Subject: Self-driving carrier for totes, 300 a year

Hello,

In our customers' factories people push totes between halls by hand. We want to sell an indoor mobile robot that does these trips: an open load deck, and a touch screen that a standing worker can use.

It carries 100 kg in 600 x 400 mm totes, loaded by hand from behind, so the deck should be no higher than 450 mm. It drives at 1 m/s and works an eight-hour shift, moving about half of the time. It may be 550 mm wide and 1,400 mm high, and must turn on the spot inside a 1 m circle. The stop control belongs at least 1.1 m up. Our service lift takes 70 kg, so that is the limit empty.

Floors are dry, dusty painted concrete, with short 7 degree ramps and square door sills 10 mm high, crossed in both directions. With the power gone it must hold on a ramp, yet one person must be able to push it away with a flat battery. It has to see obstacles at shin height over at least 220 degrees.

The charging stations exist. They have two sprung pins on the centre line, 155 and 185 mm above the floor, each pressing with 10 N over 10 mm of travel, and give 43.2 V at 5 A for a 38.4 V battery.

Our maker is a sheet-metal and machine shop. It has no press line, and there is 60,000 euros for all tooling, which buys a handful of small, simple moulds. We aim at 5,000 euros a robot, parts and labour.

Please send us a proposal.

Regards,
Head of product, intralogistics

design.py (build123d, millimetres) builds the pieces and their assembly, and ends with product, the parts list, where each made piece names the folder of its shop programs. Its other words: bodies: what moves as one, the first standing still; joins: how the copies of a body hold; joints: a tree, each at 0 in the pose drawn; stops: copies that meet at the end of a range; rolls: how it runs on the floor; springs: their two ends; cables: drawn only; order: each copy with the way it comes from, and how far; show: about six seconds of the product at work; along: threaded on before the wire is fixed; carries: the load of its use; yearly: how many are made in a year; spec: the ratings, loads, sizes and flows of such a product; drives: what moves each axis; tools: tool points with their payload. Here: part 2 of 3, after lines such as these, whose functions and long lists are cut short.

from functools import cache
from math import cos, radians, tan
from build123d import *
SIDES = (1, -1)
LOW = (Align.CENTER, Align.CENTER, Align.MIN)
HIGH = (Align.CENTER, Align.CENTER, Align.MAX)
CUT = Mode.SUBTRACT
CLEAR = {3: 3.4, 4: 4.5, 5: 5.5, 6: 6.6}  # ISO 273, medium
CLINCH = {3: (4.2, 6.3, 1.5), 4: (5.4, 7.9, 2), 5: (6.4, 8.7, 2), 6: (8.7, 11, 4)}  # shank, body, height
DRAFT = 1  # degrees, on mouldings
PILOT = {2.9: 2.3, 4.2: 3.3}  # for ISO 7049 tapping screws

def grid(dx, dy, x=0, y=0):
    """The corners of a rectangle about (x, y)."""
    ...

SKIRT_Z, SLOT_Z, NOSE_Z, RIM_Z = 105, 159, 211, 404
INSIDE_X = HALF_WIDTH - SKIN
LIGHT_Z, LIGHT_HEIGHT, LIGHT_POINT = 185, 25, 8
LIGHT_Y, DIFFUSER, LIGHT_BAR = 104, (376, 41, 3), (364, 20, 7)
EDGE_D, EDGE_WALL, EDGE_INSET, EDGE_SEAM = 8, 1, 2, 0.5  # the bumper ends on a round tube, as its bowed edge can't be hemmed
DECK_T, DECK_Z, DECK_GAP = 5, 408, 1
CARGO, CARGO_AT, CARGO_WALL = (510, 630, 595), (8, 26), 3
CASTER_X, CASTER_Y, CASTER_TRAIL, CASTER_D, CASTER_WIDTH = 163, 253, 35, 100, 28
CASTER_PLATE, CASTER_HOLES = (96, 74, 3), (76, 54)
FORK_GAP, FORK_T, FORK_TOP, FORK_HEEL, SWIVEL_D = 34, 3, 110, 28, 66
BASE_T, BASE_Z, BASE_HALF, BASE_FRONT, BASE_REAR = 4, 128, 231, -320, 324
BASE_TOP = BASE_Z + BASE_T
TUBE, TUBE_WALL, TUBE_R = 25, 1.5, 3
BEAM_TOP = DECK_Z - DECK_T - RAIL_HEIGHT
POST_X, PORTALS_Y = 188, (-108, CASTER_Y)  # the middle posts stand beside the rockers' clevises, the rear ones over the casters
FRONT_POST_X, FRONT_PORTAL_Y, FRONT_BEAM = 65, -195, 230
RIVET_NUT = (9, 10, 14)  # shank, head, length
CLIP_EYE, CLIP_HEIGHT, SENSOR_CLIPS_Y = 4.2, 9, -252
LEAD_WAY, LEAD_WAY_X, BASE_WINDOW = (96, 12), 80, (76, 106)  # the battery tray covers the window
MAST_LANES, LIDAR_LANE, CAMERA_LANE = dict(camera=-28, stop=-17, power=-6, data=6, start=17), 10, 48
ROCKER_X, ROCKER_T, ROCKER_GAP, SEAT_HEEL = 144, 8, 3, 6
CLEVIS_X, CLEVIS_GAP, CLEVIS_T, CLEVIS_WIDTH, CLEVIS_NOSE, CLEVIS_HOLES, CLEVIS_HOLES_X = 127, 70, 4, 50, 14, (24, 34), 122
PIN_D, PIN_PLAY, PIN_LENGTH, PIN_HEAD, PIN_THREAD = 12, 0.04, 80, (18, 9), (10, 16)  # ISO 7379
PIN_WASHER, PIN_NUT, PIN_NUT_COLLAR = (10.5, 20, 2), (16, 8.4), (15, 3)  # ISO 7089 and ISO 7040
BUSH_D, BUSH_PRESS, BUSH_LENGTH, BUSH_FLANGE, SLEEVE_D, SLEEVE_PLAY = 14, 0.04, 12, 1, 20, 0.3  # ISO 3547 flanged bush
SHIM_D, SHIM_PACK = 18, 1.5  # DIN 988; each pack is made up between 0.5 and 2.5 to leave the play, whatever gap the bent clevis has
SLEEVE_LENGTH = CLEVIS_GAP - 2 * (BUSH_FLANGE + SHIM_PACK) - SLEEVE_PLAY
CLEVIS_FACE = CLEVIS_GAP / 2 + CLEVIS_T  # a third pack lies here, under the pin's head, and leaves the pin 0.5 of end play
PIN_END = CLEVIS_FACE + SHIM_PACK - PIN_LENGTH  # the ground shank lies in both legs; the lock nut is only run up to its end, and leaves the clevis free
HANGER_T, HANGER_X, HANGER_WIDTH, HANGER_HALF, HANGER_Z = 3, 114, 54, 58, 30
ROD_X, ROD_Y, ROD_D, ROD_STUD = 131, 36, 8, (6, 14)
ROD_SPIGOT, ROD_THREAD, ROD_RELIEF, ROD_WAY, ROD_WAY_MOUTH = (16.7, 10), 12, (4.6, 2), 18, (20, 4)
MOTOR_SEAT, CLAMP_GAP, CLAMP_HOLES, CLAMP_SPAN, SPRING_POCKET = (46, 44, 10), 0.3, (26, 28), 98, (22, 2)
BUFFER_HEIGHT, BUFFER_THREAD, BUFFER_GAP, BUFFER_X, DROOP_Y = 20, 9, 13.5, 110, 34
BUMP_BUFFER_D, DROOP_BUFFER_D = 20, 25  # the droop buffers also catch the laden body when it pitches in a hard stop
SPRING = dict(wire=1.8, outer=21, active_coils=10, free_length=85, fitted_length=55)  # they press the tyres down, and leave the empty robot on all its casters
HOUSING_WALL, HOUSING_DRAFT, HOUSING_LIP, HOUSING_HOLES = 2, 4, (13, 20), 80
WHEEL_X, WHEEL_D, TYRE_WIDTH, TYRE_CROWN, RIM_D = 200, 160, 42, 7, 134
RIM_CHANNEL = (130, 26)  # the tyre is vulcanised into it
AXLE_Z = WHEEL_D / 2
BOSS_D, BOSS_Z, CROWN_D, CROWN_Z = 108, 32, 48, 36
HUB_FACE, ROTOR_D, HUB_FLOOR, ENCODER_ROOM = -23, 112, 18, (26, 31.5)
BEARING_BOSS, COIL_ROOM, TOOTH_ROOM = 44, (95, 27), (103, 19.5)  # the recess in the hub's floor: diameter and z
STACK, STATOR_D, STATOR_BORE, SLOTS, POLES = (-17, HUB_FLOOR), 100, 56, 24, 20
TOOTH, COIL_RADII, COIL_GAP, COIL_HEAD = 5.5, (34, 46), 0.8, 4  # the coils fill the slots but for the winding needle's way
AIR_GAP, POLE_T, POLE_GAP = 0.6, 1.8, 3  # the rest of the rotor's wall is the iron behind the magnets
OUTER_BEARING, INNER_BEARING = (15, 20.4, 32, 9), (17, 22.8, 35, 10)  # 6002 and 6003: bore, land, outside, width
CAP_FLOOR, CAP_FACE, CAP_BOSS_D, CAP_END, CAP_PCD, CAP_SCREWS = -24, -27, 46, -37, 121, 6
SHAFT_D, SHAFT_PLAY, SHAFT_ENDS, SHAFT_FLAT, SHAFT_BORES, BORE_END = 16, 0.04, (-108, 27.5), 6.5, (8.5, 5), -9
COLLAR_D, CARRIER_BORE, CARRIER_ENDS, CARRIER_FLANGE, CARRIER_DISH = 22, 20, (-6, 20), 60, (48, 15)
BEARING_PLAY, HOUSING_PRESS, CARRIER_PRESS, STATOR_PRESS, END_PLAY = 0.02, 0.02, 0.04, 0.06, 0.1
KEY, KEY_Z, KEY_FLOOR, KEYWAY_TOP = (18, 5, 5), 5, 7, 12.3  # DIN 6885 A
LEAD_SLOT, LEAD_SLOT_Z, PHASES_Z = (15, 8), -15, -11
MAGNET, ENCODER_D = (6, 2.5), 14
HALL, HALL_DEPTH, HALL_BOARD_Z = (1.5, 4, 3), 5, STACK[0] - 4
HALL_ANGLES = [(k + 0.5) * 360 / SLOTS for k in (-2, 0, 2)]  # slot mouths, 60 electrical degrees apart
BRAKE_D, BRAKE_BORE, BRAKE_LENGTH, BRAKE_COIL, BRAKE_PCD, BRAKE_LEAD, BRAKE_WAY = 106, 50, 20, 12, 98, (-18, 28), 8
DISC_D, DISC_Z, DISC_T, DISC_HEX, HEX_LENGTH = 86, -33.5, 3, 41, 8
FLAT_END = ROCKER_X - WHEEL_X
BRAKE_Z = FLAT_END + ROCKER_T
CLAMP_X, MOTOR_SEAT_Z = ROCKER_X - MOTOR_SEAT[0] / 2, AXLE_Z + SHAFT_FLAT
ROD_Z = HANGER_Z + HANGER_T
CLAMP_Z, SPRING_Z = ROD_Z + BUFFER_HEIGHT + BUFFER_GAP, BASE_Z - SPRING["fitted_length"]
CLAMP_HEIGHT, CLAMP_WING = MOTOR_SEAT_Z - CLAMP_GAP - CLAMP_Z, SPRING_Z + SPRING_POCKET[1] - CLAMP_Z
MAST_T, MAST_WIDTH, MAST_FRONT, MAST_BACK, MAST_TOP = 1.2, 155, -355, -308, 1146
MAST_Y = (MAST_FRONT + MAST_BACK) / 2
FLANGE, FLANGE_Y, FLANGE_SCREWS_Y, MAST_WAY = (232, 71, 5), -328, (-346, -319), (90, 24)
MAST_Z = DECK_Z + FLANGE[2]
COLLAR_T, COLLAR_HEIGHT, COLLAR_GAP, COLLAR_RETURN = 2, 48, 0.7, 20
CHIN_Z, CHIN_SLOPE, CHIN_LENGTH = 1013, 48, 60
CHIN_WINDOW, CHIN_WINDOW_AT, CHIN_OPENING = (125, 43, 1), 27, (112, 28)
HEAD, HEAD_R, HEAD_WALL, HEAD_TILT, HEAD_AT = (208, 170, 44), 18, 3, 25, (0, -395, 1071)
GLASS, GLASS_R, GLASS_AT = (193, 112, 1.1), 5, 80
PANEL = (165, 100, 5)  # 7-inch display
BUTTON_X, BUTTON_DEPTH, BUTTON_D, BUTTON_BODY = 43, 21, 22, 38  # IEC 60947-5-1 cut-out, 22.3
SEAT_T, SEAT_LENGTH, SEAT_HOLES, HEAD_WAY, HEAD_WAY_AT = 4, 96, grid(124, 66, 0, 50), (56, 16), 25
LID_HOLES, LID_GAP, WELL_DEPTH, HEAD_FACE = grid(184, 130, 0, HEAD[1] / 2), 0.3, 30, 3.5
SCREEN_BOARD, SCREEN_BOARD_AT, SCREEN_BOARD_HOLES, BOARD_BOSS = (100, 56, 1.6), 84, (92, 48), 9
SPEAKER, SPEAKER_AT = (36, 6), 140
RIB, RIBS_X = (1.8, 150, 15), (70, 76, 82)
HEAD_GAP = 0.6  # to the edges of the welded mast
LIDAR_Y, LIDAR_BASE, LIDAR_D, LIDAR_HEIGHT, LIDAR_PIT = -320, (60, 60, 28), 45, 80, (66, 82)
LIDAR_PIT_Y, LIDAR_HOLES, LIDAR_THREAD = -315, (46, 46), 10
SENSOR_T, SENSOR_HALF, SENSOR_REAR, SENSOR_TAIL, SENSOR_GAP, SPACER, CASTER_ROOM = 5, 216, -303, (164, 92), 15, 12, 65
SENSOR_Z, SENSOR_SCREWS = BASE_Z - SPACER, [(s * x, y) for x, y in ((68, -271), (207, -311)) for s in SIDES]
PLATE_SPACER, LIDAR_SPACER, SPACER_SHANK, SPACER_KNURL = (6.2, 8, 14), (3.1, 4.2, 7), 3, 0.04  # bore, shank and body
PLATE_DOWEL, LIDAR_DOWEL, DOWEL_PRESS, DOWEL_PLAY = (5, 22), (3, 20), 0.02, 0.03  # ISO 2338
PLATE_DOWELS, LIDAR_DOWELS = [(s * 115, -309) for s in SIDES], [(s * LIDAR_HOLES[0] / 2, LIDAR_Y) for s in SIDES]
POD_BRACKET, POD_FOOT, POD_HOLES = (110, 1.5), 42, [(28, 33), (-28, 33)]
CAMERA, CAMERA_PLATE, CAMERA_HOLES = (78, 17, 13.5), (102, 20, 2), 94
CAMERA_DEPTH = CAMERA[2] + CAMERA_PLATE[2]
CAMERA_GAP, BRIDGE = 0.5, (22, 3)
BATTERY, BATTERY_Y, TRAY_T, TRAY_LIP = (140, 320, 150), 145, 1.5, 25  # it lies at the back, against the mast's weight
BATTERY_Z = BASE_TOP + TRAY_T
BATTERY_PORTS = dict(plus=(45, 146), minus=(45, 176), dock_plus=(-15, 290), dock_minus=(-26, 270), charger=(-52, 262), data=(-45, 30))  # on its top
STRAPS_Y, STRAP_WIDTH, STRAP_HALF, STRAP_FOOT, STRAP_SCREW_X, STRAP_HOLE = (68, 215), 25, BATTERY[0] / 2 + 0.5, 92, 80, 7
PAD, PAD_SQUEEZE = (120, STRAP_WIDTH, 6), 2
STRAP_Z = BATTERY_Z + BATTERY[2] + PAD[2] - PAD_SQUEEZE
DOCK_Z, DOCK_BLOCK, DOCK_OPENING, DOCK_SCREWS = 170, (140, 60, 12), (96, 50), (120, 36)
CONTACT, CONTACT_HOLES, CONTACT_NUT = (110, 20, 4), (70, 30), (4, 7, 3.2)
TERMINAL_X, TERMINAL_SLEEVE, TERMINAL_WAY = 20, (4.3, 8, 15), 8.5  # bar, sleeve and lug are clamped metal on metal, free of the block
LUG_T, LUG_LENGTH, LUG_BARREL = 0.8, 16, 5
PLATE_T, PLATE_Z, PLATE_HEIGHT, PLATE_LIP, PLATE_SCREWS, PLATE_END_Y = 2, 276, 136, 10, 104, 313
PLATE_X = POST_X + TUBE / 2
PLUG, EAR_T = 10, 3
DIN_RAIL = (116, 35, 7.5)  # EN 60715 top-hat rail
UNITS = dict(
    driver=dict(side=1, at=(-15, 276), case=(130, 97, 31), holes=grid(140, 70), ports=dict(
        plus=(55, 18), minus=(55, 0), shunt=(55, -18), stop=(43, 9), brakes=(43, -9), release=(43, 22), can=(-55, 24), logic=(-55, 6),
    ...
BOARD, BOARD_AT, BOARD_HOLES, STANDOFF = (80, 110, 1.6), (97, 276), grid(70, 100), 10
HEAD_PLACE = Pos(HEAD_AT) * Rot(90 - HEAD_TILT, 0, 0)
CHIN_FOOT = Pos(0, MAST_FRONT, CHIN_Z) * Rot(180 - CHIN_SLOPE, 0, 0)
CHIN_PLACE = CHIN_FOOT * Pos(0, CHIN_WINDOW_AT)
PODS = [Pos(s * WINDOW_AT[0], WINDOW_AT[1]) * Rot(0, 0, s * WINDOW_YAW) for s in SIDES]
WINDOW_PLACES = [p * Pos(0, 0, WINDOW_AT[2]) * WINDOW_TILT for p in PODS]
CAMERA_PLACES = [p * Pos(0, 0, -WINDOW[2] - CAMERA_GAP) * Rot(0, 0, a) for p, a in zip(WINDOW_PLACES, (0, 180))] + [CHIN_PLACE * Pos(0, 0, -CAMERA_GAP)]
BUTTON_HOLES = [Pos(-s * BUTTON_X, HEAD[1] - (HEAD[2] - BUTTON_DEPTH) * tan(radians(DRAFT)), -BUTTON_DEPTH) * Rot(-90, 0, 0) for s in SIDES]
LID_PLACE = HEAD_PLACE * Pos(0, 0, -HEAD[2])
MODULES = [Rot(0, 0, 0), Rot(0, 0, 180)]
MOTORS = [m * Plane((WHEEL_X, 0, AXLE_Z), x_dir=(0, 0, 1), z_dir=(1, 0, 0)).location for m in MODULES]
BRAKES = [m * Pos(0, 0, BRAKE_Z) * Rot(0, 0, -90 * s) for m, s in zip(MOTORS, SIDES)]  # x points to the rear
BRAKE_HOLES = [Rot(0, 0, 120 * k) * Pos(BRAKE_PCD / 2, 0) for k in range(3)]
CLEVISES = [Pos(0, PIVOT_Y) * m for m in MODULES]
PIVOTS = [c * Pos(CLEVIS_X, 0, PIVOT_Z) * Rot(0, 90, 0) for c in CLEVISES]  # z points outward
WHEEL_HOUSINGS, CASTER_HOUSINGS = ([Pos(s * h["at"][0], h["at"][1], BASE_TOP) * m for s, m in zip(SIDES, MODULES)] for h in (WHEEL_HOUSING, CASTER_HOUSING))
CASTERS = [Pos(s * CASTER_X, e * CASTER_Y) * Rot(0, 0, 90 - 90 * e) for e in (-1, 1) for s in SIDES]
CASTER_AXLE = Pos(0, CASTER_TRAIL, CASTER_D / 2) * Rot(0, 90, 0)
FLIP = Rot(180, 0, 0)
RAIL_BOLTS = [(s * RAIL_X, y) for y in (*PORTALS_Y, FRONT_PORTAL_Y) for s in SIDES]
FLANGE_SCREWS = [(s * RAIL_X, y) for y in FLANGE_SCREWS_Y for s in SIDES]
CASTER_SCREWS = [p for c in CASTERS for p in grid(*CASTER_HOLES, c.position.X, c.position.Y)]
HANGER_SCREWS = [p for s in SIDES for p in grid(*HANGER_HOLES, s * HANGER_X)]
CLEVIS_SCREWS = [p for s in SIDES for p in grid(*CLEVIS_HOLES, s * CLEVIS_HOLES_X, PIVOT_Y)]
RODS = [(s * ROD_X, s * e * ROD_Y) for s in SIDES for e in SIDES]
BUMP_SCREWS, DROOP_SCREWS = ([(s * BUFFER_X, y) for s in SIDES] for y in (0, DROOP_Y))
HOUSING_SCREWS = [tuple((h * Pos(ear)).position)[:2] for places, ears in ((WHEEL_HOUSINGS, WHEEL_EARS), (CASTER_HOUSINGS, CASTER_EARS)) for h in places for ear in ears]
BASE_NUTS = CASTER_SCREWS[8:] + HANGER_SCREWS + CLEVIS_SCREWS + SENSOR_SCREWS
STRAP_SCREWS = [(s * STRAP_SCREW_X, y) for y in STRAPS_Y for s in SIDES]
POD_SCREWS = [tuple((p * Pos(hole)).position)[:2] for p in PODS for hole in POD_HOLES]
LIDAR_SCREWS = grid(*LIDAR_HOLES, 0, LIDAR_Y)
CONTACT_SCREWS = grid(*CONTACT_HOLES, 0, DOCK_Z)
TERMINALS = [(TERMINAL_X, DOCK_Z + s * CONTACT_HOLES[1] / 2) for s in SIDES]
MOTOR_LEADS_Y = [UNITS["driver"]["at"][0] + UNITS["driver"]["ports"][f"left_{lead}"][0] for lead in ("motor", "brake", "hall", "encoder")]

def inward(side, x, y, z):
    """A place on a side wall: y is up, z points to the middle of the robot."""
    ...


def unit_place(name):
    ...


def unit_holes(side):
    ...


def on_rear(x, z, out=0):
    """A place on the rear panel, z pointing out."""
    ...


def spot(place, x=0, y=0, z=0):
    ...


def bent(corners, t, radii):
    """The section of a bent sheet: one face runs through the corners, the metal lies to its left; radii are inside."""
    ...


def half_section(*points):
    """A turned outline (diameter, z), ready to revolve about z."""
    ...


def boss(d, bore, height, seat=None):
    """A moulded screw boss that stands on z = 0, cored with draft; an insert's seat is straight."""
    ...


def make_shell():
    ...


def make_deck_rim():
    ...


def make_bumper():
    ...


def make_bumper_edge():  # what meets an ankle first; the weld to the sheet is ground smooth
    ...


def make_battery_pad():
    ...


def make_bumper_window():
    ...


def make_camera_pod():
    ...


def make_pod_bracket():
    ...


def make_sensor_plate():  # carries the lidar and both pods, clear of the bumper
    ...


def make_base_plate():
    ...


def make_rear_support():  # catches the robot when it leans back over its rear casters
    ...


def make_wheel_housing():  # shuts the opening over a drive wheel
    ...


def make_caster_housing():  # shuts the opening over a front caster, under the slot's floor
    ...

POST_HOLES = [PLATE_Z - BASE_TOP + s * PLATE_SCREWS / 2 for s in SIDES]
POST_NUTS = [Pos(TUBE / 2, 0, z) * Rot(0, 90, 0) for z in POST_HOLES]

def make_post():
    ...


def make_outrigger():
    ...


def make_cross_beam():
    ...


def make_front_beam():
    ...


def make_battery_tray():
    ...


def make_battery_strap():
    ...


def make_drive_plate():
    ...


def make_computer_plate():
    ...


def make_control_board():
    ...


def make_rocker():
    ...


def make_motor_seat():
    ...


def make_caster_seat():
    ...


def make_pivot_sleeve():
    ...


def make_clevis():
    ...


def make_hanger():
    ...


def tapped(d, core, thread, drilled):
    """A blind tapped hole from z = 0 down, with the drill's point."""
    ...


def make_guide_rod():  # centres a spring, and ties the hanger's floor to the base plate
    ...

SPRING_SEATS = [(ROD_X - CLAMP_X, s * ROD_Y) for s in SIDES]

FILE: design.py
def make_shaft_clamp():  # its end bears on the rocker and sets the wheel straight; its wings carry the springs
    with BuildPart() as clamp:
        Box(*MOTOR_SEAT[:2], CLAMP_HEIGHT, align=LOW)
        Box(MOTOR_SEAT[0], CLAMP_SPAN, CLAMP_WING, align=LOW)
        with BuildSketch(Plane.YZ), Locations((0, AXLE_Z - CLAMP_Z + SHAFT_D / 2)):
            SlotCenterToCenter(SHAFT_D, SHAFT_D, rotation=90)
        extrude(amount=MOTOR_SEAT[0], both=True, mode=CUT)
        with Locations(*grid(*CLAMP_HOLES)):
            Hole(CLEAR[6] / 2)
        with Locations((0, 0, CLAMP_WING)), Locations(*SPRING_SEATS):
            CounterBoreHole(ROD_WAY / 2, SPRING_POCKET[0] / 2, SPRING_POCKET[1])
        with Locations(*SPRING_SEATS):  # room for the rods as the clamp swings
            Cylinder(ROD_WAY_MOUTH[0] / 2, ROD_WAY_MOUTH[1], align=LOW, mode=CUT)
    return clamp.part


# Hub motor
OUTER_SEAT, INNER_SEAT = OUTER_BEARING[0] - BEARING_PLAY, INNER_BEARING[0] - BEARING_PLAY  # f6: the standing inner rings slide on
HUB_BORE, CAP_BORE = OUTER_BEARING[2] - HOUSING_PRESS, INNER_BEARING[2] - HOUSING_PRESS  # N7, as the outer rings turn
SHAFT_NOSE = [(OUTER_SEAT - 1, SHAFT_ENDS[1]), (OUTER_SEAT, SHAFT_ENDS[1] - 0.5), (OUTER_SEAT, HUB_FLOOR), (CARRIER_BORE - 0.6, HUB_FLOOR),
              (CARRIER_BORE + CARRIER_PRESS, HUB_FLOOR - 1), (CARRIER_BORE + CARRIER_PRESS, CARRIER_ENDS[0]), (COLLAR_D, CARRIER_ENDS[0])]
SHAFT_TAIL = [(SHAFT_D - 1.6, SHAFT_ENDS[0]), (SHAFT_D - SHAFT_PLAY, SHAFT_ENDS[0] + 0.8), (SHAFT_D - SHAFT_PLAY, CAP_END - 2), (INNER_SEAT, CAP_END),
              (INNER_SEAT, CAP_FLOOR), (COLLAR_D, CAP_FLOOR)]
HUB_SHOULDER = HUB_FLOOR + OUTER_BEARING[3]
HUB_OUTSIDE = [(CROWN_D - 2, CROWN_Z), (CROWN_D, CROWN_Z - 1), (CROWN_D, BOSS_Z), (BOSS_D - 3, BOSS_Z), (BOSS_D, BOSS_Z - 1.5), (BOSS_D, TYRE_WIDTH / 2),
               (RIM_D, TYRE_WIDTH / 2)]
TYRE_SEAT = [(d, s * width / 2) for s in SIDES for d, width in ((RIM_D, TYRE_WIDTH), (RIM_D, RIM_CHANNEL[1]), RIM_CHANNEL)[::s]]
HUB_INSIDE = [(ROTOR_D + 1, HUB_FACE), (ROTOR_D, HUB_FACE + 0.5), (ROTOR_D, HUB_FLOOR),
              (HUB_BORE + 1, HUB_FLOOR), (HUB_BORE, HUB_FLOOR + 0.5), (HUB_BORE, HUB_SHOULDER), (ENCODER_ROOM[0], HUB_SHOULDER), ENCODER_ROOM]
MAGNET_SEAT, CAP_THREAD = MAGNET[0] + 0.1, 10
CAP_D, SPIGOT_D, SPIGOT_Z, CAP_SHOULDER = RIM_D - 5, ROTOR_D - 0.06, HUB_FACE + 3, CAP_FLOOR - INNER_BEARING[3] - END_PLAY
HUB_MOUTH = [(CAP_D + 1.4, CAP_FACE), (CAP_D + 0.4, CAP_FACE + 0.5), (CAP_D + 0.4, HUB_FACE)]
CAP_SPIGOT = [(SPIGOT_D - 1, SPIGOT_Z), (SPIGOT_D, SPIGOT_Z - 0.5), (SPIGOT_D, HUB_FACE), (CAP_D - 1, HUB_FACE), (CAP_D, HUB_FACE - 0.5)]
CAP_OUTSIDE = [(CAP_BOSS_D - 2, CAP_END), (CAP_BOSS_D, CAP_END + 1), (CAP_BOSS_D, CAP_FACE), (CAP_D, CAP_FACE)]
CAP_INSIDE = [(ROTOR_D - 7, SPIGOT_Z), (ROTOR_D - 10, CAP_FLOOR), (CAP_BORE + 1, CAP_FLOOR), (CAP_BORE, CAP_FLOOR - 0.5),
              (CAP_BORE, CAP_SHOULDER), (INNER_BEARING[2] - 7, CAP_SHOULDER), (INNER_BEARING[2] - 7, CAP_END)]
CARRIER_OUTSIDE = [(STATOR_BORE - 0.6, CARRIER_ENDS[0]), (STATOR_BORE + STATOR_PRESS, CARRIER_ENDS[0] + 1), (STATOR_BORE + STATOR_PRESS, STACK[1]),
                   (CARRIER_FLANGE, STACK[1]), (CARRIER_FLANGE, CARRIER_ENDS[1])]
CARRIER_INSIDE = [(CARRIER_BORE + 1, CARRIER_ENDS[0]), (CARRIER_BORE, CARRIER_ENDS[0] + 0.5), (CARRIER_BORE, CARRIER_DISH[1]), CARRIER_DISH, (CARRIER_DISH[0], CARRIER_ENDS[1])]


def make_motor_shaft():
    wide, narrow = SHAFT_BORES
    section = half_section(*SHAFT_NOSE, *SHAFT_TAIL[::-1], (wide, SHAFT_ENDS[0]), (wide, BORE_END), (narrow, BORE_END + 0.3 * (wide - narrow)), (narrow, SHAFT_ENDS[1]))
    with BuildPart() as shaft:
        revolve(section, Axis.Z)
        with Locations((SHAFT_FLAT, 0, FLAT_END)):
            Box(10, 20, 100, align=(Align.MIN, Align.CENTER, Align.MAX), mode=CUT)
        with BuildSketch(Plane.YZ), Locations((0, LEAD_SLOT_Z)):
            SlotOverall(*LEAD_SLOT, rotation=90)
        extrude(amount=COLLAR_D, mode=CUT)
        with BuildSketch(Plane.YZ.offset(KEY_FLOOR)), Locations((0, KEY_Z)):
            SlotOverall(*KEY[:2], rotation=90)
        extrude(amount=KEY[2], mode=CUT)
    return shaft.part


def make_stator_carrier():
    section = half_section(*CARRIER_OUTSIDE, *CARRIER_INSIDE[::-1])
    with BuildPart() as carrier:
        revolve(section, Axis.Z)
        Box(KEYWAY_TOP, KEY[1], 2 * CARRIER_ENDS[1], align=(Align.MIN, Align.CENTER, Align.CENTER), mode=CUT)
    return carrier.part


def make_wheel_hub():
    floor = ENCODER_ROOM[1] + MAGNET[1]
    section = half_section((0, CROWN_Z), *HUB_OUTSIDE[:-1], *TYRE_SEAT[:-1], (RIM_D, CAP_FACE), *HUB_MOUTH, *HUB_INSIDE, (MAGNET_SEAT, ENCODER_ROOM[1]), (MAGNET_SEAT, floor), (0, floor))
    hole = tapped(4, 3.3, CAP_THREAD, CAP_THREAD + 3)
    with BuildPart() as hub:
        revolve(section, Axis.Z)
        for d, z in (COIL_ROOM, TOOTH_ROOM):
            with BuildSketch(Plane.XY.offset(HUB_FLOOR)):
                Circle(d / 2)
                Circle(BEARING_BOSS / 2, mode=CUT)
            extrude(amount=z - HUB_FLOOR, mode=CUT)
        with PolarLocations(CAP_PCD / 2, CAP_SCREWS), Locations(Pos(0, 0, HUB_FACE) * FLIP):
            add(hole, mode=CUT)
    return hub.part


def make_hub_cap():
    section = half_section(*CAP_SPIGOT, *CAP_OUTSIDE[::-1], *CAP_INSIDE[::-1])
    with BuildPart() as cap:
        revolve(section, Axis.Z)
        with BuildSketch(Plane.XY.offset(CAP_END)):  # the hexagon that drives the brake disc
            Circle(CAP_BOSS_D)
            RegularPolygon(DISC_HEX / 2, 6, major_radius=False, mode=CUT)
        extrude(amount=HEX_LENGTH, mode=CUT)
        with PolarLocations(CAP_PCD / 2, CAP_SCREWS):
            Hole(CLEAR[4] / 2)
    return cap.part


def make_tyre():
    shoulder, half = WHEEL_D / 2 - TYRE_CROWN, TYRE_WIDTH / 2
    with BuildPart() as tyre:
        with BuildSketch(Plane.XZ) as section:
            with BuildLine():
                Polyline((shoulder, half), *[(d / 2, z) for d, z in TYRE_SEAT], (shoulder, -half))
                ThreePointArc((shoulder, -half), (WHEEL_D / 2, 0), (shoulder, half))
            make_face()
            fillet(section.vertices().group_by(Axis.X)[-1], 2)
        revolve(axis=Axis.Z)
    return tyre.part


# Mast and head
CHIN_TIP = spot(CHIN_FOOT, 0, CHIN_LENGTH)
CHIN_TOP = spot(HEAD_PLACE, 0, -HEAD_GAP, Plane(HEAD_PLACE).to_local_coords(CHIN_TIP).Z)
MAST_FACE = [(CHIN_TOP.Y, CHIN_TOP.Z), (CHIN_TIP.Y, CHIN_TIP.Z), (MAST_FRONT, CHIN_Z), (MAST_FRONT, MAST_Z)]


def make_mast():
    x = MAST_WIDTH / 2
    section = Pos(0, 0, MAST_Z) * bent([(x, CHIN_TIP.Y - 5), (x, MAST_BACK), (-x, MAST_BACK), (-x, CHIN_TIP.Y - 5)], MAST_T, MAST_T)
    notch = spot(LID_PLACE, 0, -HEAD_GAP, -HEAD_GAP)
    with BuildPart() as mast:
        extrude(section, MAST_TOP - MAST_Z, dir=(0, 0, 1))
        with BuildSketch(Plane.YZ) as side:
            Polygon(*MAST_FACE, (MAST_BACK, MAST_Z), (MAST_BACK, MAST_TOP), (notch.Y + (MAST_TOP - notch.Z) * tan(radians(HEAD_TILT)), MAST_TOP), (notch.Y, notch.Z), align=None)
            fillet(side.vertices().sort_by(Axis.X)[0], 2 * MAST_T)
        extrude(amount=MAST_WIDTH, both=True, mode=Mode.INTERSECT)
    return mast.part


def make_mast_front():
    section = Plane.YZ * bent(MAST_FACE, MAST_T, MAST_T)
    with BuildPart() as front:
        extrude(section, MAST_WIDTH / 2 - MAST_T, both=True)
        with BuildSketch(CHIN_PLACE):
            RectangleRounded(*CHIN_OPENING, 3)
        extrude(amount=2 * MAST_T, both=True, mode=CUT)
    return front.part


def make_mast_collar():
    x, front, back = MAST_WIDTH / 2 + COLLAR_GAP + COLLAR_T, MAST_FRONT - COLLAR_GAP - COLLAR_T, MAST_BACK + COLLAR_T
    section = bent([(COLLAR_RETURN - x, back), (-x, back), (-x, front), (x, front), (x, back), (x - COLLAR_RETURN, back)], COLLAR_T, COLLAR_T)
    with BuildPart() as collar:
        extrude(section, COLLAR_HEIGHT, dir=(0, 0, 1))
    return collar.part


def make_mast_flange():
    with BuildPart() as flange:
        with BuildSketch():
            with Locations((0, FLANGE_Y)):
                RectangleRounded(*FLANGE[:2], 16)
            with Locations((0, MAST_Y)):
                SlotOverall(*MAST_WAY, mode=CUT)
        extrude(amount=-FLANGE[2])
        with Locations(*FLANGE_SCREWS):
            CounterSinkHole(CLEAR[6] / 2, 6.72, counter_sink_angle=90)  # ISO 10642
    return flange.part


def make_head_seat():
    with BuildPart() as seat:
        with BuildSketch():
            Rectangle(MAST_WIDTH - 2 * MAST_T, SEAT_LENGTH, align=(Align.CENTER, Align.MIN))
            with Locations((0, HEAD_WAY_AT)):
                SlotOverall(HEAD_WAY[0] + 4, HEAD_WAY[1] + 4, mode=CUT)
            with Locations((0, 66)):
                RectangleRounded(90, 36, 8, mode=CUT)
        extrude(amount=-SEAT_T)
        with Locations(*SEAT_HOLES):
            Hole(2)
    return seat.part


def make_camera_bridge():
    with BuildPart() as bridge:
        with BuildSketch():
            Rectangle(MAST_WIDTH - 2 * MAST_T, BRIDGE[0])
            SlotOverall(76, 11, mode=CUT)
        extrude(amount=-BRIDGE[1])
        with GridLocations(CAMERA_HOLES, 0, 2, 1):
            Hole(1.5)
    return bridge.part


def make_head_shell():
    width, height, depth = HEAD
    post = boss(8, 4, depth - WELL_DEPTH - HEAD_FACE, 6)
    with BuildPart() as head:
        with BuildSketch(Plane.XY.offset(-depth)), Locations((0, height / 2)):
            RectangleRounded(width, height, HEAD_R)
        extrude(amount=depth, taper=DRAFT)
        fillet(head.edges().group_by(Axis.Z)[-1], 2)
        with BuildSketch(Plane.XY.offset(-depth)), Locations((0, height / 2)):
            RectangleRounded(width - 2 * HEAD_WALL, height - 2 * HEAD_WALL, HEAD_R - HEAD_WALL)
        extrude(amount=depth - HEAD_FACE, taper=DRAFT, mode=CUT)
        fillet(head.faces().filter_by(Plane.XY).sort_by(Axis.Z)[-2].edges(), 0.8)
        with Locations(*[Pos(x, y, -HEAD_FACE) * FLIP for x, y in LID_HOLES]):  # bosses for M3 inserts
            add(post)
        with BuildSketch(), Locations((0, GLASS_AT)):
            RectangleRounded(GLASS[0] + 1, GLASS[1] + 1, GLASS_R + 0.5)
        extrude(amount=-GLASS[2], mode=CUT)
        with Locations((0, GLASS_AT)):
            Box(PANEL[0] + 2, PANEL[1] + 2, 20, mode=CUT)
        with Locations(*BUTTON_HOLES):
            Hole(BUTTON_D / 2 + 0.15, 2 * HEAD_WALL)
    return head.part


def make_head_back():
    inset = HEAD_WALL + LID_GAP
    post = boss(6.4, PILOT[2.9], BOARD_BOSS)
    well = turned((9, 0), (13, 0), (12, WELL_DEPTH), (CLEAR[3], WELL_DEPTH), (CLEAR[3], WELL_DEPTH - HEAD_WALL), (8, WELL_DEPTH - HEAD_WALL))
    with BuildPart() as lid:
        with BuildSketch():
            with Locations((0, HEAD[1] / 2)):
                RectangleRounded(HEAD[0] - 2 * inset, HEAD[1] - 2 * inset, HEAD_R - inset)
            with Locations((0, HEAD_WAY_AT)):
                SlotOverall(*HEAD_WAY, mode=CUT)
            with Locations((0, SPEAKER_AT)), GridLocations(0, 5, 1, 4):
                SlotOverall(22, 2, mode=CUT)
            with Locations(*SEAT_HOLES):
                Circle(CLEAR[4] / 2, mode=CUT)
            with Locations(*LID_HOLES):
                Circle(5, mode=CUT)
        extrude(amount=HEAD_WALL)
        with Locations(*LID_HOLES):
            add(well)
        with Locations((0, SCREEN_BOARD_AT, HEAD_WALL)), Locations(*grid(*SCREEN_BOARD_HOLES)):
            add(post)
        with BuildSketch(Plane.XY.offset(HEAD_WALL)), Locations(*[(s * x, HEAD[1] / 2) for x in RIBS_X for s in SIDES]):
            Rectangle(*RIB[:2])
        extrude(amount=RIB[2], taper=DRAFT)
        with BuildSketch(Plane.XY.offset(HEAD_WALL)), Locations((0, SPEAKER_AT)):
            Circle(SPEAKER[0] / 2 + 2.3)
            Circle(SPEAKER[0] / 2 + 0.3, mode=CUT)
        extrude(amount=2)
    return lid.part


# Bought units
def turned(*points):
    section = half_section(*points)
    with BuildPart() as piece:
        revolve(section, Axis.Z)
    return piece.part


def ring(bore, d, length):
    return turned((bore, 0), (d, 0), (d, length), (bore, length))


def make_caster_plate():
    with BuildPart() as plate:
        with BuildSketch(Plane.XY.offset(BASE_Z)):
            RectangleRounded(*CASTER_PLATE[:2], 8)
            with Locations(*grid(*CASTER_HOLES)):
                Circle(3.5, mode=CUT)
        extrude(amount=-CASTER_PLATE[2])
        with Locations((0, 0, BASE_Z)):
            Cylinder(SWIVEL_D / 2 - 3, 10, align=HIGH)
            Cylinder(6, BASE_Z - FORK_TOP + FORK_T, align=HIGH)
        with Locations((0, 0, FORK_TOP - FORK_T)):
            Cylinder(10, 2, align=HIGH)
    return plate.part

def make_caster_fork():
    axle, half = (CASTER_TRAIL, CASTER_D / 2), FORK_GAP / 2 + FORK_T
    with BuildPart() as fork:
        with BuildSketch(Plane.YZ) as leg:
            Polygon((-SWIVEL_D / 2, FORK_TOP), (-SWIVEL_D / 2, FORK_TOP - FORK_HEEL), (axle[0] - 7, axle[1] - 10), (axle[0] + 10, axle[1] - 10), (axle[0] + 6, FORK_TOP), align=None)
            fillet(leg.vertices().group_by(Axis.Y)[0], 9)
        extrude(amount=half, both=True)
        with Locations((0, 0, FORK_TOP - FORK_T + 0.05)):
            Box(FORK_GAP, 200, 100, align=HIGH, mode=CUT)
        with Locations((0, 0, FORK_TOP)):
            Cylinder(SWIVEL_D / 2, BASE_Z - 10 - FORK_TOP, align=LOW)
        Hole(6.05)
        with Locations(CASTER_AXLE):
            Cylinder(4, 2 * half + 18)
        for side in SIDES:
            with BuildSketch(Plane.YZ.offset(side * half)), Locations(axle):
                RegularPolygon(6.5, 6, major_radius=False)
            extrude(amount=side * 6)
    return fork.part


def make_caster_wheel():
    with BuildPart() as wheel:
        Cylinder(CASTER_D / 2, CASTER_WIDTH)
        fillet(wheel.edges().filter_by(GeomType.CIRCLE), 13)
        with Locations(Pos(), FLIP), Locations((0, 0, CASTER_WIDTH / 2)):  # the core lies sunk inside the tread
            Cylinder(CASTER_D / 2 - 15, 1.5, align=HIGH, mode=CUT)
        Cylinder(12, FORK_GAP - 0.4)
        Hole(4.05)
    return wheel.part


HALL_PLACES = [Rot(0, 0, a) * Pos((STATOR_D - HALL[0]) / 2 - 0.1, 0, STACK[0]) for a in HALL_ANGLES]


def make_stator():
    length = STACK[1] - STACK[0]
    coil = [(r, s * (COIL_GAP / 2 - r * tan(radians(180 / SLOTS)))) for s in SIDES for r in COIL_RADII[::s]]
    with BuildPart() as stator:
        with BuildSketch(Plane.XY.offset(STACK[0])):
            Circle(STATOR_D / 2)
            Circle(STATOR_D / 2 - 2, mode=CUT)
            with PolarLocations(STATOR_D / 2, SLOTS, 180 / SLOTS):
                Rectangle(6, 2, mode=CUT)
            with PolarLocations(40, SLOTS):
                Rectangle(17, TOOTH)
            Circle(STATOR_BORE / 2 + 5)
            Circle(STATOR_BORE / 2, mode=CUT)
        extrude(amount=length)
        with BuildSketch(Plane.XY.offset(STACK[0] - COIL_HEAD)), PolarLocations(0, SLOTS):
            Polygon(*coil, align=None)
        extrude(amount=length + 2 * COIL_HEAD)
        with Locations((STATOR_BORE / 2 - 2, 0, PHASES_Z)):  # terminal of the three phases
            Box(8, 12, 7)
        with Locations(*HALL_PLACES):  # pockets in the tooth tips
            Box(HALL[0] + 0.4, HALL[1] + 0.2, HALL_DEPTH + 0.5, align=LOW, mode=CUT)
    return stator.part


def make_rotor():
    with BuildPart() as rotor:
        with BuildSketch(Plane.XY.offset(STACK[0])):
            Circle(ROTOR_D / 2 - 0.03)
            Circle(STATOR_D / 2 + AIR_GAP, mode=CUT)
            with PolarLocations(STATOR_D / 2 + AIR_GAP, POLES):  # gaps between the magnets
                Rectangle(2 * POLE_T, POLE_GAP, mode=CUT)
        extrude(amount=STACK[1] - STACK[0])
    return rotor.part


def make_hall_board():  # its sensors stand on their legs in the slot mouths, 0.7 from the magnets
    rim, z = STATOR_D - 0.4, HALL_BOARD_Z
    section = Rot(0, 0, HALL_ANGLES[1] - 45) * half_section((70, z), (rim, z), (rim, z - 1.2), (70, z - 1.2))
    with BuildPart() as board:
        revolve(section, Axis.Z, 90)
        with Locations(*HALL_PLACES), Locations((0, 0, HALL_DEPTH)):
            Box(*HALL, align=HIGH)
            Box(0.4, 3, STACK[0] + HALL_DEPTH - z, align=HIGH)
    return board.part


def make_encoder():  # centred in the shaft's bore; the hub bearing passes over it
    with BuildPart() as encoder:
        Cylinder(ENCODER_D / 2, 1.6, align=LOW)
        Box(5, 5, 2.6, align=LOW)
        Cylinder(SHAFT_BORES[1] / 2 - 0.05, 4, align=HIGH)
        Cylinder(1.6, 4, align=HIGH, mode=CUT)
    return encoder.part


def make_brake():  # coil body, springs, armature and end plate as one
    with BuildPart() as brake:
        Cylinder(BRAKE_D / 2, BRAKE_LENGTH, align=LOW)
        Hole(BRAKE_BORE / 2)
        with Locations((0, 0, DISC_Z - BRAKE_Z - 0.2)):
            Cylinder(DISC_D / 2 + 1, DISC_T + 0.4, align=LOW, mode=CUT)
        with Locations(*BRAKE_HOLES), Locations((0, 0, BRAKE_LENGTH)):
            CounterBoreHole(CLEAR[4] / 2, 4.5, BRAKE_LENGTH - BRAKE_COIL)
    return brake.part


def make_brake_disc():
    with BuildPart() as disc:
        with BuildSketch():
            Circle(DISC_D / 2)
            RegularPolygon(DISC_HEX / 2 + 0.1, 6, major_radius=False, mode=CUT)
        extrude(amount=DISC_T)
    return disc.part


def make_key():
    with BuildPart() as key:
        with BuildSketch(Plane.YZ):
            SlotOverall(KEY[0] - 0.2, KEY[1] - 0.02, rotation=90)
        extrude(amount=KEY[2])
    return key.part


def buffer(d):
    return turned((6, 0), (d, 0), (d, BUFFER_HEIGHT - 2), (d - 4, BUFFER_HEIGHT), (0, BUFFER_HEIGHT), (0, BUFFER_THREAD), (6, BUFFER_THREAD))


def make_lidar():
    with BuildPart() as lidar:
        with BuildSketch():
            RectangleRounded(*LIDAR_BASE[:2], 4)
        extrude(amount=LIDAR_BASE[2])
        Cylinder(LIDAR_D / 2, LIDAR_HEIGHT, align=LOW)
        fillet(lidar.edges().group_by(Axis.Z)[-1], 2)
        with Locations((0, LIDAR_BASE[1] / 2, BASE_T + CLIP_HEIGHT)), GridLocations(2 * LIDAR_LANE, 0, 2, 1):
            Box(12, 2 * PLUG, 9)
        with Locations(*grid(*LIDAR_HOLES)):
            Cylinder(1.5, LIDAR_THREAD, align=LOW, mode=CUT)
        with GridLocations(LIDAR_HOLES[0], 0, 2, 1):
            Cylinder((LIDAR_DOWEL[0] + 2 * DOWEL_PLAY) / 2, 4, align=LOW, mode=CUT)
    return lidar.part


def make_depth_camera():
    with BuildPart() as camera:
        with BuildSketch():
            SlotOverall(*CAMERA[:2])
        extrude(amount=-CAMERA[2])
        with BuildSketch(Plane.XY.offset(-CAMERA[2])):
            RectangleRounded(*CAMERA_PLATE[:2], 4)
            with GridLocations(CAMERA_HOLES, 0, 2, 1):
                Circle(CLEAR[3] / 2, mode=CUT)
        extrude(amount=-CAMERA_PLATE[2])
        with GridLocations(24, 0, 3, 1):  # lenses and projector
            Hole(4.5, 1)
        with Locations((0, 0, -CAMERA_DEPTH)):  # angled USB-C plug
            Box(2 * PLUG, 8, 8.5, align=HIGH)
    return camera.part


def make_display():
    with BuildPart() as display:
        with BuildSketch():
            RectangleRounded(*GLASS[:2], GLASS_R)
        extrude(amount=-GLASS[2])
        with Locations((0, 0, -GLASS[2])):
            Box(*PANEL, align=HIGH)
    return display.part


def make_screen_board():
    with BuildPart() as board:
        Box(*SCREEN_BOARD, align=LOW)
        with Locations(*grid(*SCREEN_BOARD_HOLES)):
            Hole(1.6)
        with Locations((0, 0, SCREEN_BOARD[2])):
            Box(22, 22, 3, align=LOW)
            with Locations((0, -SCREEN_BOARD[1] / 2), (0, SCREEN_BOARD[1] / 2 - 2 * PLUG)):
                Box(22, 2 * PLUG, 6, align=LOW)
    return board.part


def make_battery():
    with BuildPart() as battery:
        Box(*BATTERY, align=LOW)
        fillet(battery.edges().filter_by(Axis.Z), 5)
        with Locations(*[(x, y - BATTERY_Y, BATTERY[2]) for x, y in BATTERY_PORTS.values()]):
            Box(14, 10, PLUG, align=LOW)
    return battery.part


def cased_unit(name, fins=0):
    """A unit in its case, with its mounting ears or its rail clip, and a plug in each socket."""
    unit = UNITS[name]
    length, width, height = unit["case"]
    with BuildPart() as case:
        Box(length, width, height, align=LOW)
        fillet(case.edges().filter_by(Axis.Z), 2)
        if "holes" in unit:
            reach = [2 * max(abs(hole[k]) for hole in unit["holes"]) + 10 for k in (0, 1)]
            Box(max(reach[0], 20), max(reach[1], 20), EAR_T, align=LOW)
            with Locations(*unit["holes"]):
                Hole(CLEAR[4] / 2)
        else:
            Box(length, width, DIN_RAIL[2] - 4, align=LOW, mode=CUT)
            Box(length, DIN_RAIL[1] - 1.2, DIN_RAIL[2], align=LOW, mode=CUT)
            with Locations((0, 0, DIN_RAIL[2])):
                Box(length, DIN_RAIL[1] + 0.1, 1.05, align=HIGH, mode=CUT)
            with Locations((0, 0, height)):
                Box(length, 26, 22, align=LOW)
        if fins:
            with Locations((0, 0, height)), GridLocations(7, 0, fins, 1):
                Box(4, width / 2, 10, align=HIGH, mode=CUT)
        with Locations(*[(-unit["side"] * y, z, height) for y, z in unit["ports"].values()]):
            Box(11, 9, PLUG, align=LOW)
    return case.part


def make_din_rail():
    length, width, height = DIN_RAIL
    section = Plane.YZ * bent([(-width / 2, height - 1), (-13.5, height - 1), (-13.5, 0), (13.5, 0), (13.5, height - 1), (width / 2, height - 1)], 1, 0.8)
    with BuildPart() as rail:
        extrude(section, length / 2, both=True)
        with Locations(*UNITS["rail"]["holes"]):
            Hole(CLEAR[4] / 2)
    return rail.part


def panel_unit(d, body, *head):
    """A threaded barrel that goes through a panel at z = 0, with the outline of its head."""
    return turned((0, -body), (d - 2, -body), (d, 1 - body), (d, 0), *head, (0, head[-1][1]))


def make_main_switch():
    barrel = panel_unit(BUTTON_D, BUTTON_BODY, (36, 0), (36, 3), (30, 5))
    with BuildPart() as switch:
        add(barrel)
        with BuildSketch():
            SlotOverall(28, 7, rotation=90)
        extrude(amount=15)
    return switch.part


def make_cable_clip():
    with BuildPart() as clip:
        Box(10, 16, 2, align=LOW)
        with BuildSketch(Plane.XZ):
            Rectangle(4, CLIP_HEIGHT, align=(Align.CENTER, Align.MIN))
            with Locations((0, CLIP_HEIGHT)):
                Circle(CLIP_EYE / 2 + 1.2)
                Circle(CLIP_EYE / 2, mode=CUT)
        extrude(amount=2, both=True)
    return clip.part


def make_lead_grommet():
    length, width = LEAD_WAY
    with BuildPart() as grommet:
        for grow, height in ((4, 2), (-0.2, -BASE_T - 1)):
            with BuildSketch():
                SlotOverall(length + grow, width + grow, rotation=90)
            extrude(amount=height)
        with Locations(*[(0, y) for y in MOTOR_LEADS_Y]):
            Hole(CLIP_EYE / 2)
    return grommet.part


def make_mast_grommet():
    length, width = MAST_WAY
    with BuildPart() as grommet:
        for grow, height in ((6, -2), (-0.4, DECK_T + FLANGE[2] + 1)):
            with BuildSketch():
                SlotOverall(length + grow, width + grow)
                SlotOverall(length - 4, width - 4, mode=CUT)
            extrude(amount=height)
    return grommet.part


def make_brake_grommet():
    return turned((3, -1.5), (BRAKE_WAY + 3, -1.5), (BRAKE_WAY + 3, 0), (BRAKE_WAY - 0.1, 0), (BRAKE_WAY - 0.1, ROCKER_T - 0.5), (3, ROCKER_T - 0.5))


def make_cable_boot():
    return turned((SHAFT_BORES[0], -10), (SHAFT_BORES[0] + 3, -10), (SHAFT_D + 3, -1.5), (SHAFT_D + 3, 5.5), (SHAFT_D, 5.5), (SHAFT_D, 0), (SHAFT_BORES[0], 0))


def make_ring_lug():
    with BuildPart() as lug:
        with BuildSketch():
            Circle(4)
            Rectangle(LUG_LENGTH, 4, align=(Align.MAX, Align.CENTER))
            Circle(2.15, mode=CUT)
        extrude(amount=LUG_T)
        with BuildSketch(Plane.YZ.offset(-LUG_LENGTH)), Locations((0, (LUG_T + LUG_BARREL) / 2)):
            Circle(LUG_BARREL / 2)
        extrude(amount=LUG_LENGTH / 2)
    return lug.part


def make_cargo():
    with BuildPart() as carton:
        Box(*CARGO, align=LOW)
        with Locations((0, 0, CARGO_WALL)):
            Box(*(size - 2 * CARGO_WALL for size in CARGO), align=LOW, mode=CUT)
    return carton.part


# Standard parts
@cache
def screw(name):
    """A screw by its standard's name; the face that bears, or the top of a countersunk head, is z = 0."""
    kind, size = name.split()
    d, length = map(float, size.lstrip("M").split("x"))
    if kind == "ISO4762":
        across = {3: 5.5, 4: 7, 5: 8.5, 6: 10}[d]
        head = [(d, 0), (across, 0), (across, 0.9 * d), (0.9 * across, d)]
    elif kind == "ISO7380":
        head = [(d, 0), (1.9 * d, 0), (1.9 * d, 0.08 * d), (1.72 * d, 0.22 * d), (0.77 * d, 0.55 * d)]
    elif kind == "ISO10642":
        head = [(d, -0.62 * d), (2.24 * d, 0)]
    else:
        head = [(d, 0), (1.9 * d, 0), (1.9 * d, 0.48 * d), (1.24 * d, 0.83 * d)]
    tip = [(0.2 * d, -length), (d, 0.8 * d - length)] if kind == "TAPPING" else [(0.8 * d, -length), (d, 0.1 * d - length)]
    section = half_section((0, -length), *tip, *head, (0, head[-1][1]))
    with BuildPart() as fastener:
        revolve(section, Axis.Z)
        with BuildSketch(Plane.XY.offset(head[-1][1])):
            RegularPolygon((0.4 if kind == "ISO4762" else 0.3) * d, 6, major_radius=False)
        extrude(amount=-0.4 * d, mode=CUT)
    return fastener.part


@cache
def nut(d, flats, height):
    with BuildPart() as hexagon:
        with BuildSketch():
            RegularPolygon(flats / 2, 6, major_radius=False)
            Circle(d / 2, mode=CUT)
        extrude(amount=height)
    return hexagon.part


@cache
def clinch_nut(d):
    shank, body, height = CLINCH[d]
    return turned((d, -0.9), (shank, -0.9), (shank, 0), (body, 0), (body, height), (d, height))


def spacer(bore, shank, body):  # its knurled shank is drawn plain
    return turned((bore, -SPACER_SHANK), (shank - 0.4, -SPACER_SHANK), (shank + SPACER_KNURL, 0.5 - SPACER_SHANK), (shank + SPACER_KNURL, 0), (body, 0), (body, SPACER), (bore, SPACER))


def dowel(d, length):
    return turned((0, 0), (d - 1, 0), (d, 0.5), (d, length - 0.5), (d - 1, length), (0, length))


def make_pivot_pin():
    (head, height), (d, length), shank = PIN_HEAD, PIN_THREAD, PIN_D - PIN_PLAY
    section = half_section((0, -length), (d - 2, -length), (d, 1 - length), (d, 0), (shank - 0.4, 0), (shank, 0.5), (shank, PIN_LENGTH), (head, PIN_LENGTH),
                           (head, PIN_LENGTH + height), (0, PIN_LENGTH + height))
    with BuildPart() as pin:
        revolve(section, Axis.Z)
        with BuildSketch(Plane.XY.offset(PIN_LENGTH + height)):
            RegularPolygon(3, 6, major_radius=False)
        extrude(amount=-5, mode=CUT)
    return pin.part


def make_pivot_nut():
    hexagon, (collar, height) = nut(PIN_THREAD[0], *PIN_NUT), PIN_NUT_COLLAR
    with BuildPart() as lock_nut:
        add(hexagon)
        with Locations((0, 0, PIN_NUT[1])):
            Cylinder(collar / 2, height, align=LOW)
        Hole(PIN_THREAD[0] / 2)
    return lock_nut.part


def make_pivot_bush():
    outside = BUSH_D + BUSH_PRESS
    return turned((PIN_D, -BUSH_LENGTH), (BUSH_D - 0.6, -BUSH_LENGTH), (outside, 1 - BUSH_LENGTH), (outside, -BUSH_FLANGE), (SLEEVE_D, -BUSH_FLANGE), (SLEEVE_D, 0), (PIN_D, 0))


def make_rivet_nut():
    shank, head, length = RIVET_NUT
    return turned((6, 0), (head, 0), (shank, (shank - head) / 2), (shank, -length), (6, -length))


# Machine screws in metal go in with medium-strength thread locker.
SCREWS = {
    "Caster screw": "ISO4762 M6x12", "Hanger screw": "ISO4762 M6x12", "Rod screw": "ISO4762 M5x12", "Clamp screw": "ISO4762 M6x30",
    "Clevis screw": "ISO4762 M6x12", "Brake screw": "ISO4762 M4x20", "Housing screw": "ISO7380 M4x6",
    "Droop buffer screw": "ISO7380 M6x10", "Bump buffer screw": "ISO7380 M6x10", "Cap screw": "ISO4762 M4x12", "Strap screw": "ISO4762 M6x12",
    "Lidar screw": "ISO4762 M3x25", "Pod screw": "ISO4762 M4x6", "Pod camera screw": "TAPPING 2.9x13", "Chin camera screw": "ISO7380 M3x5",
    "Unit screw": "ISO4762 M4x8", "Board screw": "ISO7380 M3x6", "Plate screw": "ISO7380 M6x16", "Skirt screw": "ISO7380 M5x10",
    "Deck screw": "ISO10642 M6x16", "Edge screw": "ISO10642 M5x12", "Flange screw": "ISO10642 M6x25", "Seat screw": "ISO7380 M4x8",
    "Screen board screw": "TAPPING 2.9x9.5", "Head screw": "ISO7380 M3x8", "Rear screw": "ISO7380 M5x10", "Dock screw": "TAPPING 4.2x13",
    "Contact screw": "ISO10642 M4x25", "Rail bolt": "ISO7380 M6x45", "Sensor plate screw": "ISO7380 M6x25",
}


def screws(name, places):
    return [place * screw(SCREWS[name]) for place in places]


def each(places, piece):
    return [place * piece for place in places]


def within(outer, *inner):
    return [a * b for a in outer for b in inner]


def level(points, z, turn=Rot()):
    return [Pos(x, y, z) * turn for x, y in points]


if __name__ == "__main__":
    rockers = [Pos(s * (ROCKER_X + ROCKER_T / 2), 0) for s in SIDES]
    outer_seats, inner_seats = within(MOTORS, Pos(0, 0, HUB_FLOOR)), within(MOTORS, Pos(0, 0, CAP_FLOOR - INNER_BEARING[3]))
    posts = [Pos(s * x, y, BASE_TOP) * Rot(0, 0, 90 - 90 * s) for x, y in ((POST_X, PORTALS_Y[0]), (POST_X, PORTALS_Y[1]), (FRONT_POST_X, FRONT_PORTAL_Y)) for s in SIDES]
    unit_screws = [(inward(s, PLATE_X, y, z), name) for s in SIDES for y, z, name in unit_holes(s)]
    board_foot = inward(-1, PLATE_X + PLATE_T, *BOARD_AT)
    lights = [inward(s, INSIDE_X, LIGHT_Y, LIGHT_Z) for s in SIDES]
    ears = [Pos(s * CAMERA_HOLES / 2, 0) for s in SIDES]
    buttons = [HEAD_PLACE * hole * Rot(DRAFT, 0, 0) for hole in BUTTON_HOLES]
    contact_face = DOCK_BLOCK[2] + CONTACT[2]
    fixings, sleeves = [on_rear(*p) * FLIP for p in CONTACT_SCREWS], [on_rear(*p, DOCK_BLOCK[2]) * FLIP for p in TERMINALS]
    lugs, pivot_ends = within(sleeves, Pos(0, 0, TERMINAL_SLEEVE[2])), within(PIVOTS, Pos(), FLIP)
    clips = (level([(s * x, SENSOR_CLIPS_Y) for x in (LIDAR_LANE, CAMERA_LANE) for s in SIDES], BASE_TOP)
             + level([(s * 40, y) for y in PORTALS_Y for s in SIDES], BEAM_TOP - TUBE, FLIP * Rot(0, 0, 90))
             + level([(x, FRONT_PORTAL_Y) for x in MAST_LANES.values()], BEAM_TOP))
    assembly = Compound(children=[
        Pos(0, 0, BASE_Z) * make_base_plate(),  # Base plate-1
        Pos() * make_rear_support(),  # Rear support-1
        *each(posts, make_post()),  # Post
        *each([Pos(s * (POST_X - TUBE), PORTALS_Y[0] + TUBE / 2, BASE_TOP + TUBE / 2) * Rot(90, 0, 0) for s in SIDES], make_outrigger()),  # Outrigger
        *each([Pos(0, y, BEAM_TOP - TUBE / 2) for y in PORTALS_Y], make_cross_beam()),  # Cross beam
        Pos(0, FRONT_PORTAL_Y, BEAM_TOP - TUBE / 2) * make_front_beam(),  # Front beam-1
        *each(level(RAIL_BOLTS, BEAM_TOP) + within(posts[:4], *POST_NUTS), make_rivet_nut()),  # Rivet nut
        *each(level(BASE_NUTS, BASE_TOP) + level(STRAP_SCREWS, BASE_Z, FLIP), clinch_nut(6)),  # Base nut
        *each(clips, make_cable_clip()),  # Cable clip
        *each(level([(s * LEAD_WAY_X, 0) for s in SIDES], BASE_TOP), make_lead_grommet()),  # Lead grommet
        *each(WHEEL_HOUSINGS, make_wheel_housing()),  # Wheel housing
        *each(CASTER_HOUSINGS, make_caster_housing()),  # Caster housing
        *screws("Housing screw", level(HOUSING_SCREWS, BASE_TOP + HOUSING_WALL)),  # Housing screw
        *each(CASTERS, make_caster_plate()),  # Caster plate
        *each(CASTERS, make_caster_fork()),  # Caster fork
        *each(within(CASTERS, CASTER_AXLE), make_caster_wheel()),  # Caster wheel
        *screws("Caster screw", level(CASTER_SCREWS, BASE_Z - CASTER_PLATE[2], FLIP)),  # Caster screw
        *each(MODULES, make_hanger()),  # Hanger
        *screws("Hanger screw", level(HANGER_SCREWS, BASE_Z - HANGER_T, FLIP)),  # Hanger screw
        *each(level(RODS, ROD_Z), make_guide_rod()),  # Guide rod
        *screws("Rod screw", level(RODS, BASE_TOP)),  # Rod screw
        *each(level(RODS, HANGER_Z, FLIP), nut(ROD_STUD[0], 10, 5.2)),  # Rod nut
        *each(level(RODS, SPRING_Z), ring(SPRING["outer"] - 2 * SPRING["wire"], SPRING["outer"], SPRING["fitted_length"])),  # Spring
        *each(level(DROOP_SCREWS, ROD_Z), buffer(DROOP_BUFFER_D)),  # Droop buffer
        *each(level(BUMP_SCREWS, BASE_Z, FLIP), buffer(BUMP_BUFFER_D)),  # Bump buffer
        *screws("Droop buffer screw", level(DROOP_SCREWS, HANGER_Z, FLIP)),  # Droop buffer screw
        *screws("Bump buffer screw", level(BUMP_SCREWS, BASE_TOP)),  # Bump buffer screw
        *each(CLEVISES, make_clevis()),  # Clevis
        *screws("Clevis screw", level(CLEVIS_SCREWS, BASE_Z - CLEVIS_T, FLIP)),  # Clevis screw
        *each(within(PIVOTS, Pos(0, 0, PIN_END)), make_pivot_pin()),  # Pivot pin
        *each(within(PIVOTS, Pos(0, 0, PIN_END) * FLIP), ring(*PIN_WASHER)),  # Pivot washer
        *each(within(PIVOTS, Pos(0, 0, PIN_END - PIN_WASHER[2]) * FLIP), make_pivot_nut()),  # Pivot nut
        *each(rockers, make_rocker()),  # Rocker
        *each(PIVOTS, make_pivot_sleeve()),  # Pivot sleeve
        *each(within(pivot_ends, Pos(0, 0, SLEEVE_LENGTH / 2 + BUSH_FLANGE)), make_pivot_bush()),  # Pivot bush
        *each(within(pivot_ends, Pos(0, 0, CLEVIS_GAP / 2 - SHIM_PACK)) + within(PIVOTS, Pos(0, 0, CLEVIS_FACE)), ring(PIN_D + 0.1, SHIM_D, SHIM_PACK)),  # Pivot shim
        *each(within(CASTERS[:2], Pos(0, 0, BASE_Z)), make_caster_seat()),  # Caster seat
        *each(level(CASTER_SCREWS[:8], BASE_TOP), clinch_nut(6)),  # Caster nut
        *each(within(MODULES, Pos(CLAMP_X, 0, MOTOR_SEAT_Z)), make_motor_seat()),  # Motor seat
        *each(within(MODULES, Pos(CLAMP_X, 0, CLAMP_Z)), make_shaft_clamp()),  # Shaft clamp
        *screws("Clamp screw", within(MODULES, *level(grid(*CLAMP_HOLES, CLAMP_X), CLAMP_Z, FLIP))),  # Clamp screw
        *each([Pos(s * ROCKER_X, BRAKE_LEAD[0], AXLE_Z + BRAKE_LEAD[1]) * Rot(0, 90 * s, 0) for s in SIDES], make_brake_grommet()),  # Brake grommet
        *each(BRAKES, make_brake()),  # Brake
        *each(within(MOTORS, Pos(0, 0, DISC_Z)), make_brake_disc()),  # Brake disc
        *screws("Brake screw", within(within(BRAKES, *BRAKE_HOLES), Pos(0, 0, BRAKE_COIL))),  # Brake screw
        *each(MOTORS, make_motor_shaft()),  # Motor shaft
        *each(within(MOTORS, Pos(KEY_FLOOR, 0, KEY_Z)), make_key()),  # Key
        *each(within(MOTORS, Pos(0, 0, SHAFT_ENDS[0])), make_cable_boot()),  # Cable boot
        *each(MOTORS, make_stator_carrier()),  # Stator carrier
        *each(MOTORS, make_stator()),  # Stator
        *each(MOTORS, make_hall_board()),  # Hall board
        *each(within(MOTORS, Pos(0, 0, SHAFT_ENDS[1])), make_encoder()),  # Encoder
        *each(outer_seats, ring(*OUTER_BEARING[:2], OUTER_BEARING[3])),  # Hub bearing inner ring
        *each(outer_seats, ring(OUTER_BEARING[1] + 0.6, *OUTER_BEARING[2:])),  # Hub bearing outer ring
        *each(inner_seats, ring(*INNER_BEARING[:2], INNER_BEARING[3])),  # Cap bearing inner ring
        *each(inner_seats, ring(INNER_BEARING[1] + 0.6, *INNER_BEARING[2:])),  # Cap bearing outer ring
        *each(MOTORS, make_wheel_hub()),  # Wheel hub
        *each(MOTORS, make_rotor()),  # Rotor
        *each(within(MOTORS, Pos(0, 0, ENCODER_ROOM[1])), ring(0, *MAGNET)),  # Encoder magnet
        *each(MOTORS, make_tyre()),  # Tyre
        *each(MOTORS, make_hub_cap()),  # Hub cap
        *screws("Cap screw", within(MOTORS, *[Rot(0, 0, 360 * k / CAP_SCREWS) * Pos(CAP_PCD / 2, 0, CAP_FACE) * FLIP for k in range(CAP_SCREWS)])),  # Cap screw
        Pos(0, 0, BASE_TOP) * make_battery_tray(),  # Battery tray-1
        Pos(0, BATTERY_Y, BATTERY_Z) * make_battery(),  # Battery-1
        *each([Pos(0, y, BATTERY_Z) for y in STRAPS_Y], make_battery_strap()),  # Battery strap
        *each([Pos(0, y, STRAP_Z - PAD[2]) for y in STRAPS_Y], make_battery_pad()),  # Battery pad
        *screws("Strap screw", level(STRAP_SCREWS, BATTERY_Z + TRAY_T)),  # Strap screw
        Pos(0, 0, SENSOR_Z) * make_sensor_plate(),  # Sensor plate-1
        *each(level(SENSOR_SCREWS, SENSOR_Z), spacer(*PLATE_SPACER)),  # Plate spacer
        *each(level(PLATE_DOWELS, SENSOR_Z - SENSOR_T), dowel(*PLATE_DOWEL)),  # Plate dowel
        *screws("Sensor plate screw", level(SENSOR_SCREWS, SENSOR_Z - SENSOR_T, FLIP)),  # Sensor plate screw
        *each(level(LIDAR_SCREWS, SENSOR_Z), spacer(*LIDAR_SPACER)),  # Lidar spacer
        *each(level(LIDAR_DOWELS, SENSOR_Z - SENSOR_T), dowel(*LIDAR_DOWEL)),  # Lidar dowel
        Pos(0, LIDAR_Y, BASE_Z) * make_lidar(),  # Lidar-1
        *screws("Lidar screw", level(LIDAR_SCREWS, SENSOR_Z - SENSOR_T, FLIP)),  # Lidar screw
        *each(WINDOW_PLACES, make_camera_pod()),  # Camera pod
        *each(PODS, make_pod_bracket()),  # Pod bracket
        *screws("Pod screw", level(POD_SCREWS, SENSOR_Z + POD_BRACKET[1])),  # Pod screw
        *each(WINDOW_PLACES, make_bumper_window()),  # Bumper window

        *each(CAMERA_PLACES, make_depth_camera()),  # Depth camera
        *screws("Pod camera screw", within(within(CAMERA_PLACES[:2], *ears), Pos(0, 0, -CAMERA_DEPTH - POD_BRACKET[1]) * FLIP)),  # Pod camera screw
        *screws("Chin camera screw", within(within(CAMERA_PLACES[2:], *ears), Pos(0, 0, -CAMERA[2]))),  # Chin camera screw
        Pos() * make_drive_plate(),  # Drive plate-1
        Pos() * make_computer_plate(),  # Computer plate-1
        *screws("Plate screw", [inward(s, PLATE_X + PLATE_T, y, BASE_TOP + z) * FLIP for s in SIDES for y in PORTALS_Y for z in POST_HOLES]),  # Plate screw
        *each([place * Pos(0, 0, -PLATE_T) * FLIP for place, _ in unit_screws], clinch_nut(4)),  # Unit nut
        *screws("Unit screw", [place * Pos(0, 0, 1 if name == "rail" else EAR_T) for place, name in unit_screws]),  # Unit screw
        unit_place("driver") * cased_unit("driver", fins=11),  # Motor driver-1
        *each([unit_place(f"contactor{n}") for n in (1, 2)], cased_unit("contactor1")),  # Contactor
        unit_place("relay") * cased_unit("relay"),  # Safety relay-1
        unit_place("rail") * make_din_rail(),  # DIN rail-1
        unit_place("breaker") * cased_unit("breaker"),  # Breaker-1
        unit_place("block") * cased_unit("block"),  # Terminal block-1
        unit_place("fuse") * cased_unit("fuse"),  # Fuse holder-1
        unit_place("shunt") * cased_unit("shunt"),  # Shunt regulator-1
        unit_place("computer") * cased_unit("computer", fins=11),  # Computer-1
        unit_place("converter") * cased_unit("converter", fins=4),  # Converter-1
        unit_place("router") * cased_unit("router"),  # Router-1
        unit_place("release") * cased_unit("release"),  # Release supply-1
        *each(within([board_foot], *level(BOARD_HOLES, 0)), ring(3, CLINCH[3][0], STANDOFF)),  # Standoff
        board_foot * Pos(0, 0, STANDOFF) * make_control_board(),  # Control board-1
        *screws("Board screw", within([board_foot], *level(BOARD_HOLES, STANDOFF + BOARD[2]))),  # Board screw
        Pos() * make_shell(),  # Shell-1
        Pos(0, 0, RIM_Z) * make_deck_rim(),  # Deck rim-1
        Pos() * make_bumper(),  # Bumper-1
        Pos(0, 0, SKIRT_Z + EDGE_D / 2) * make_bumper_edge(),  # Bumper edge-1
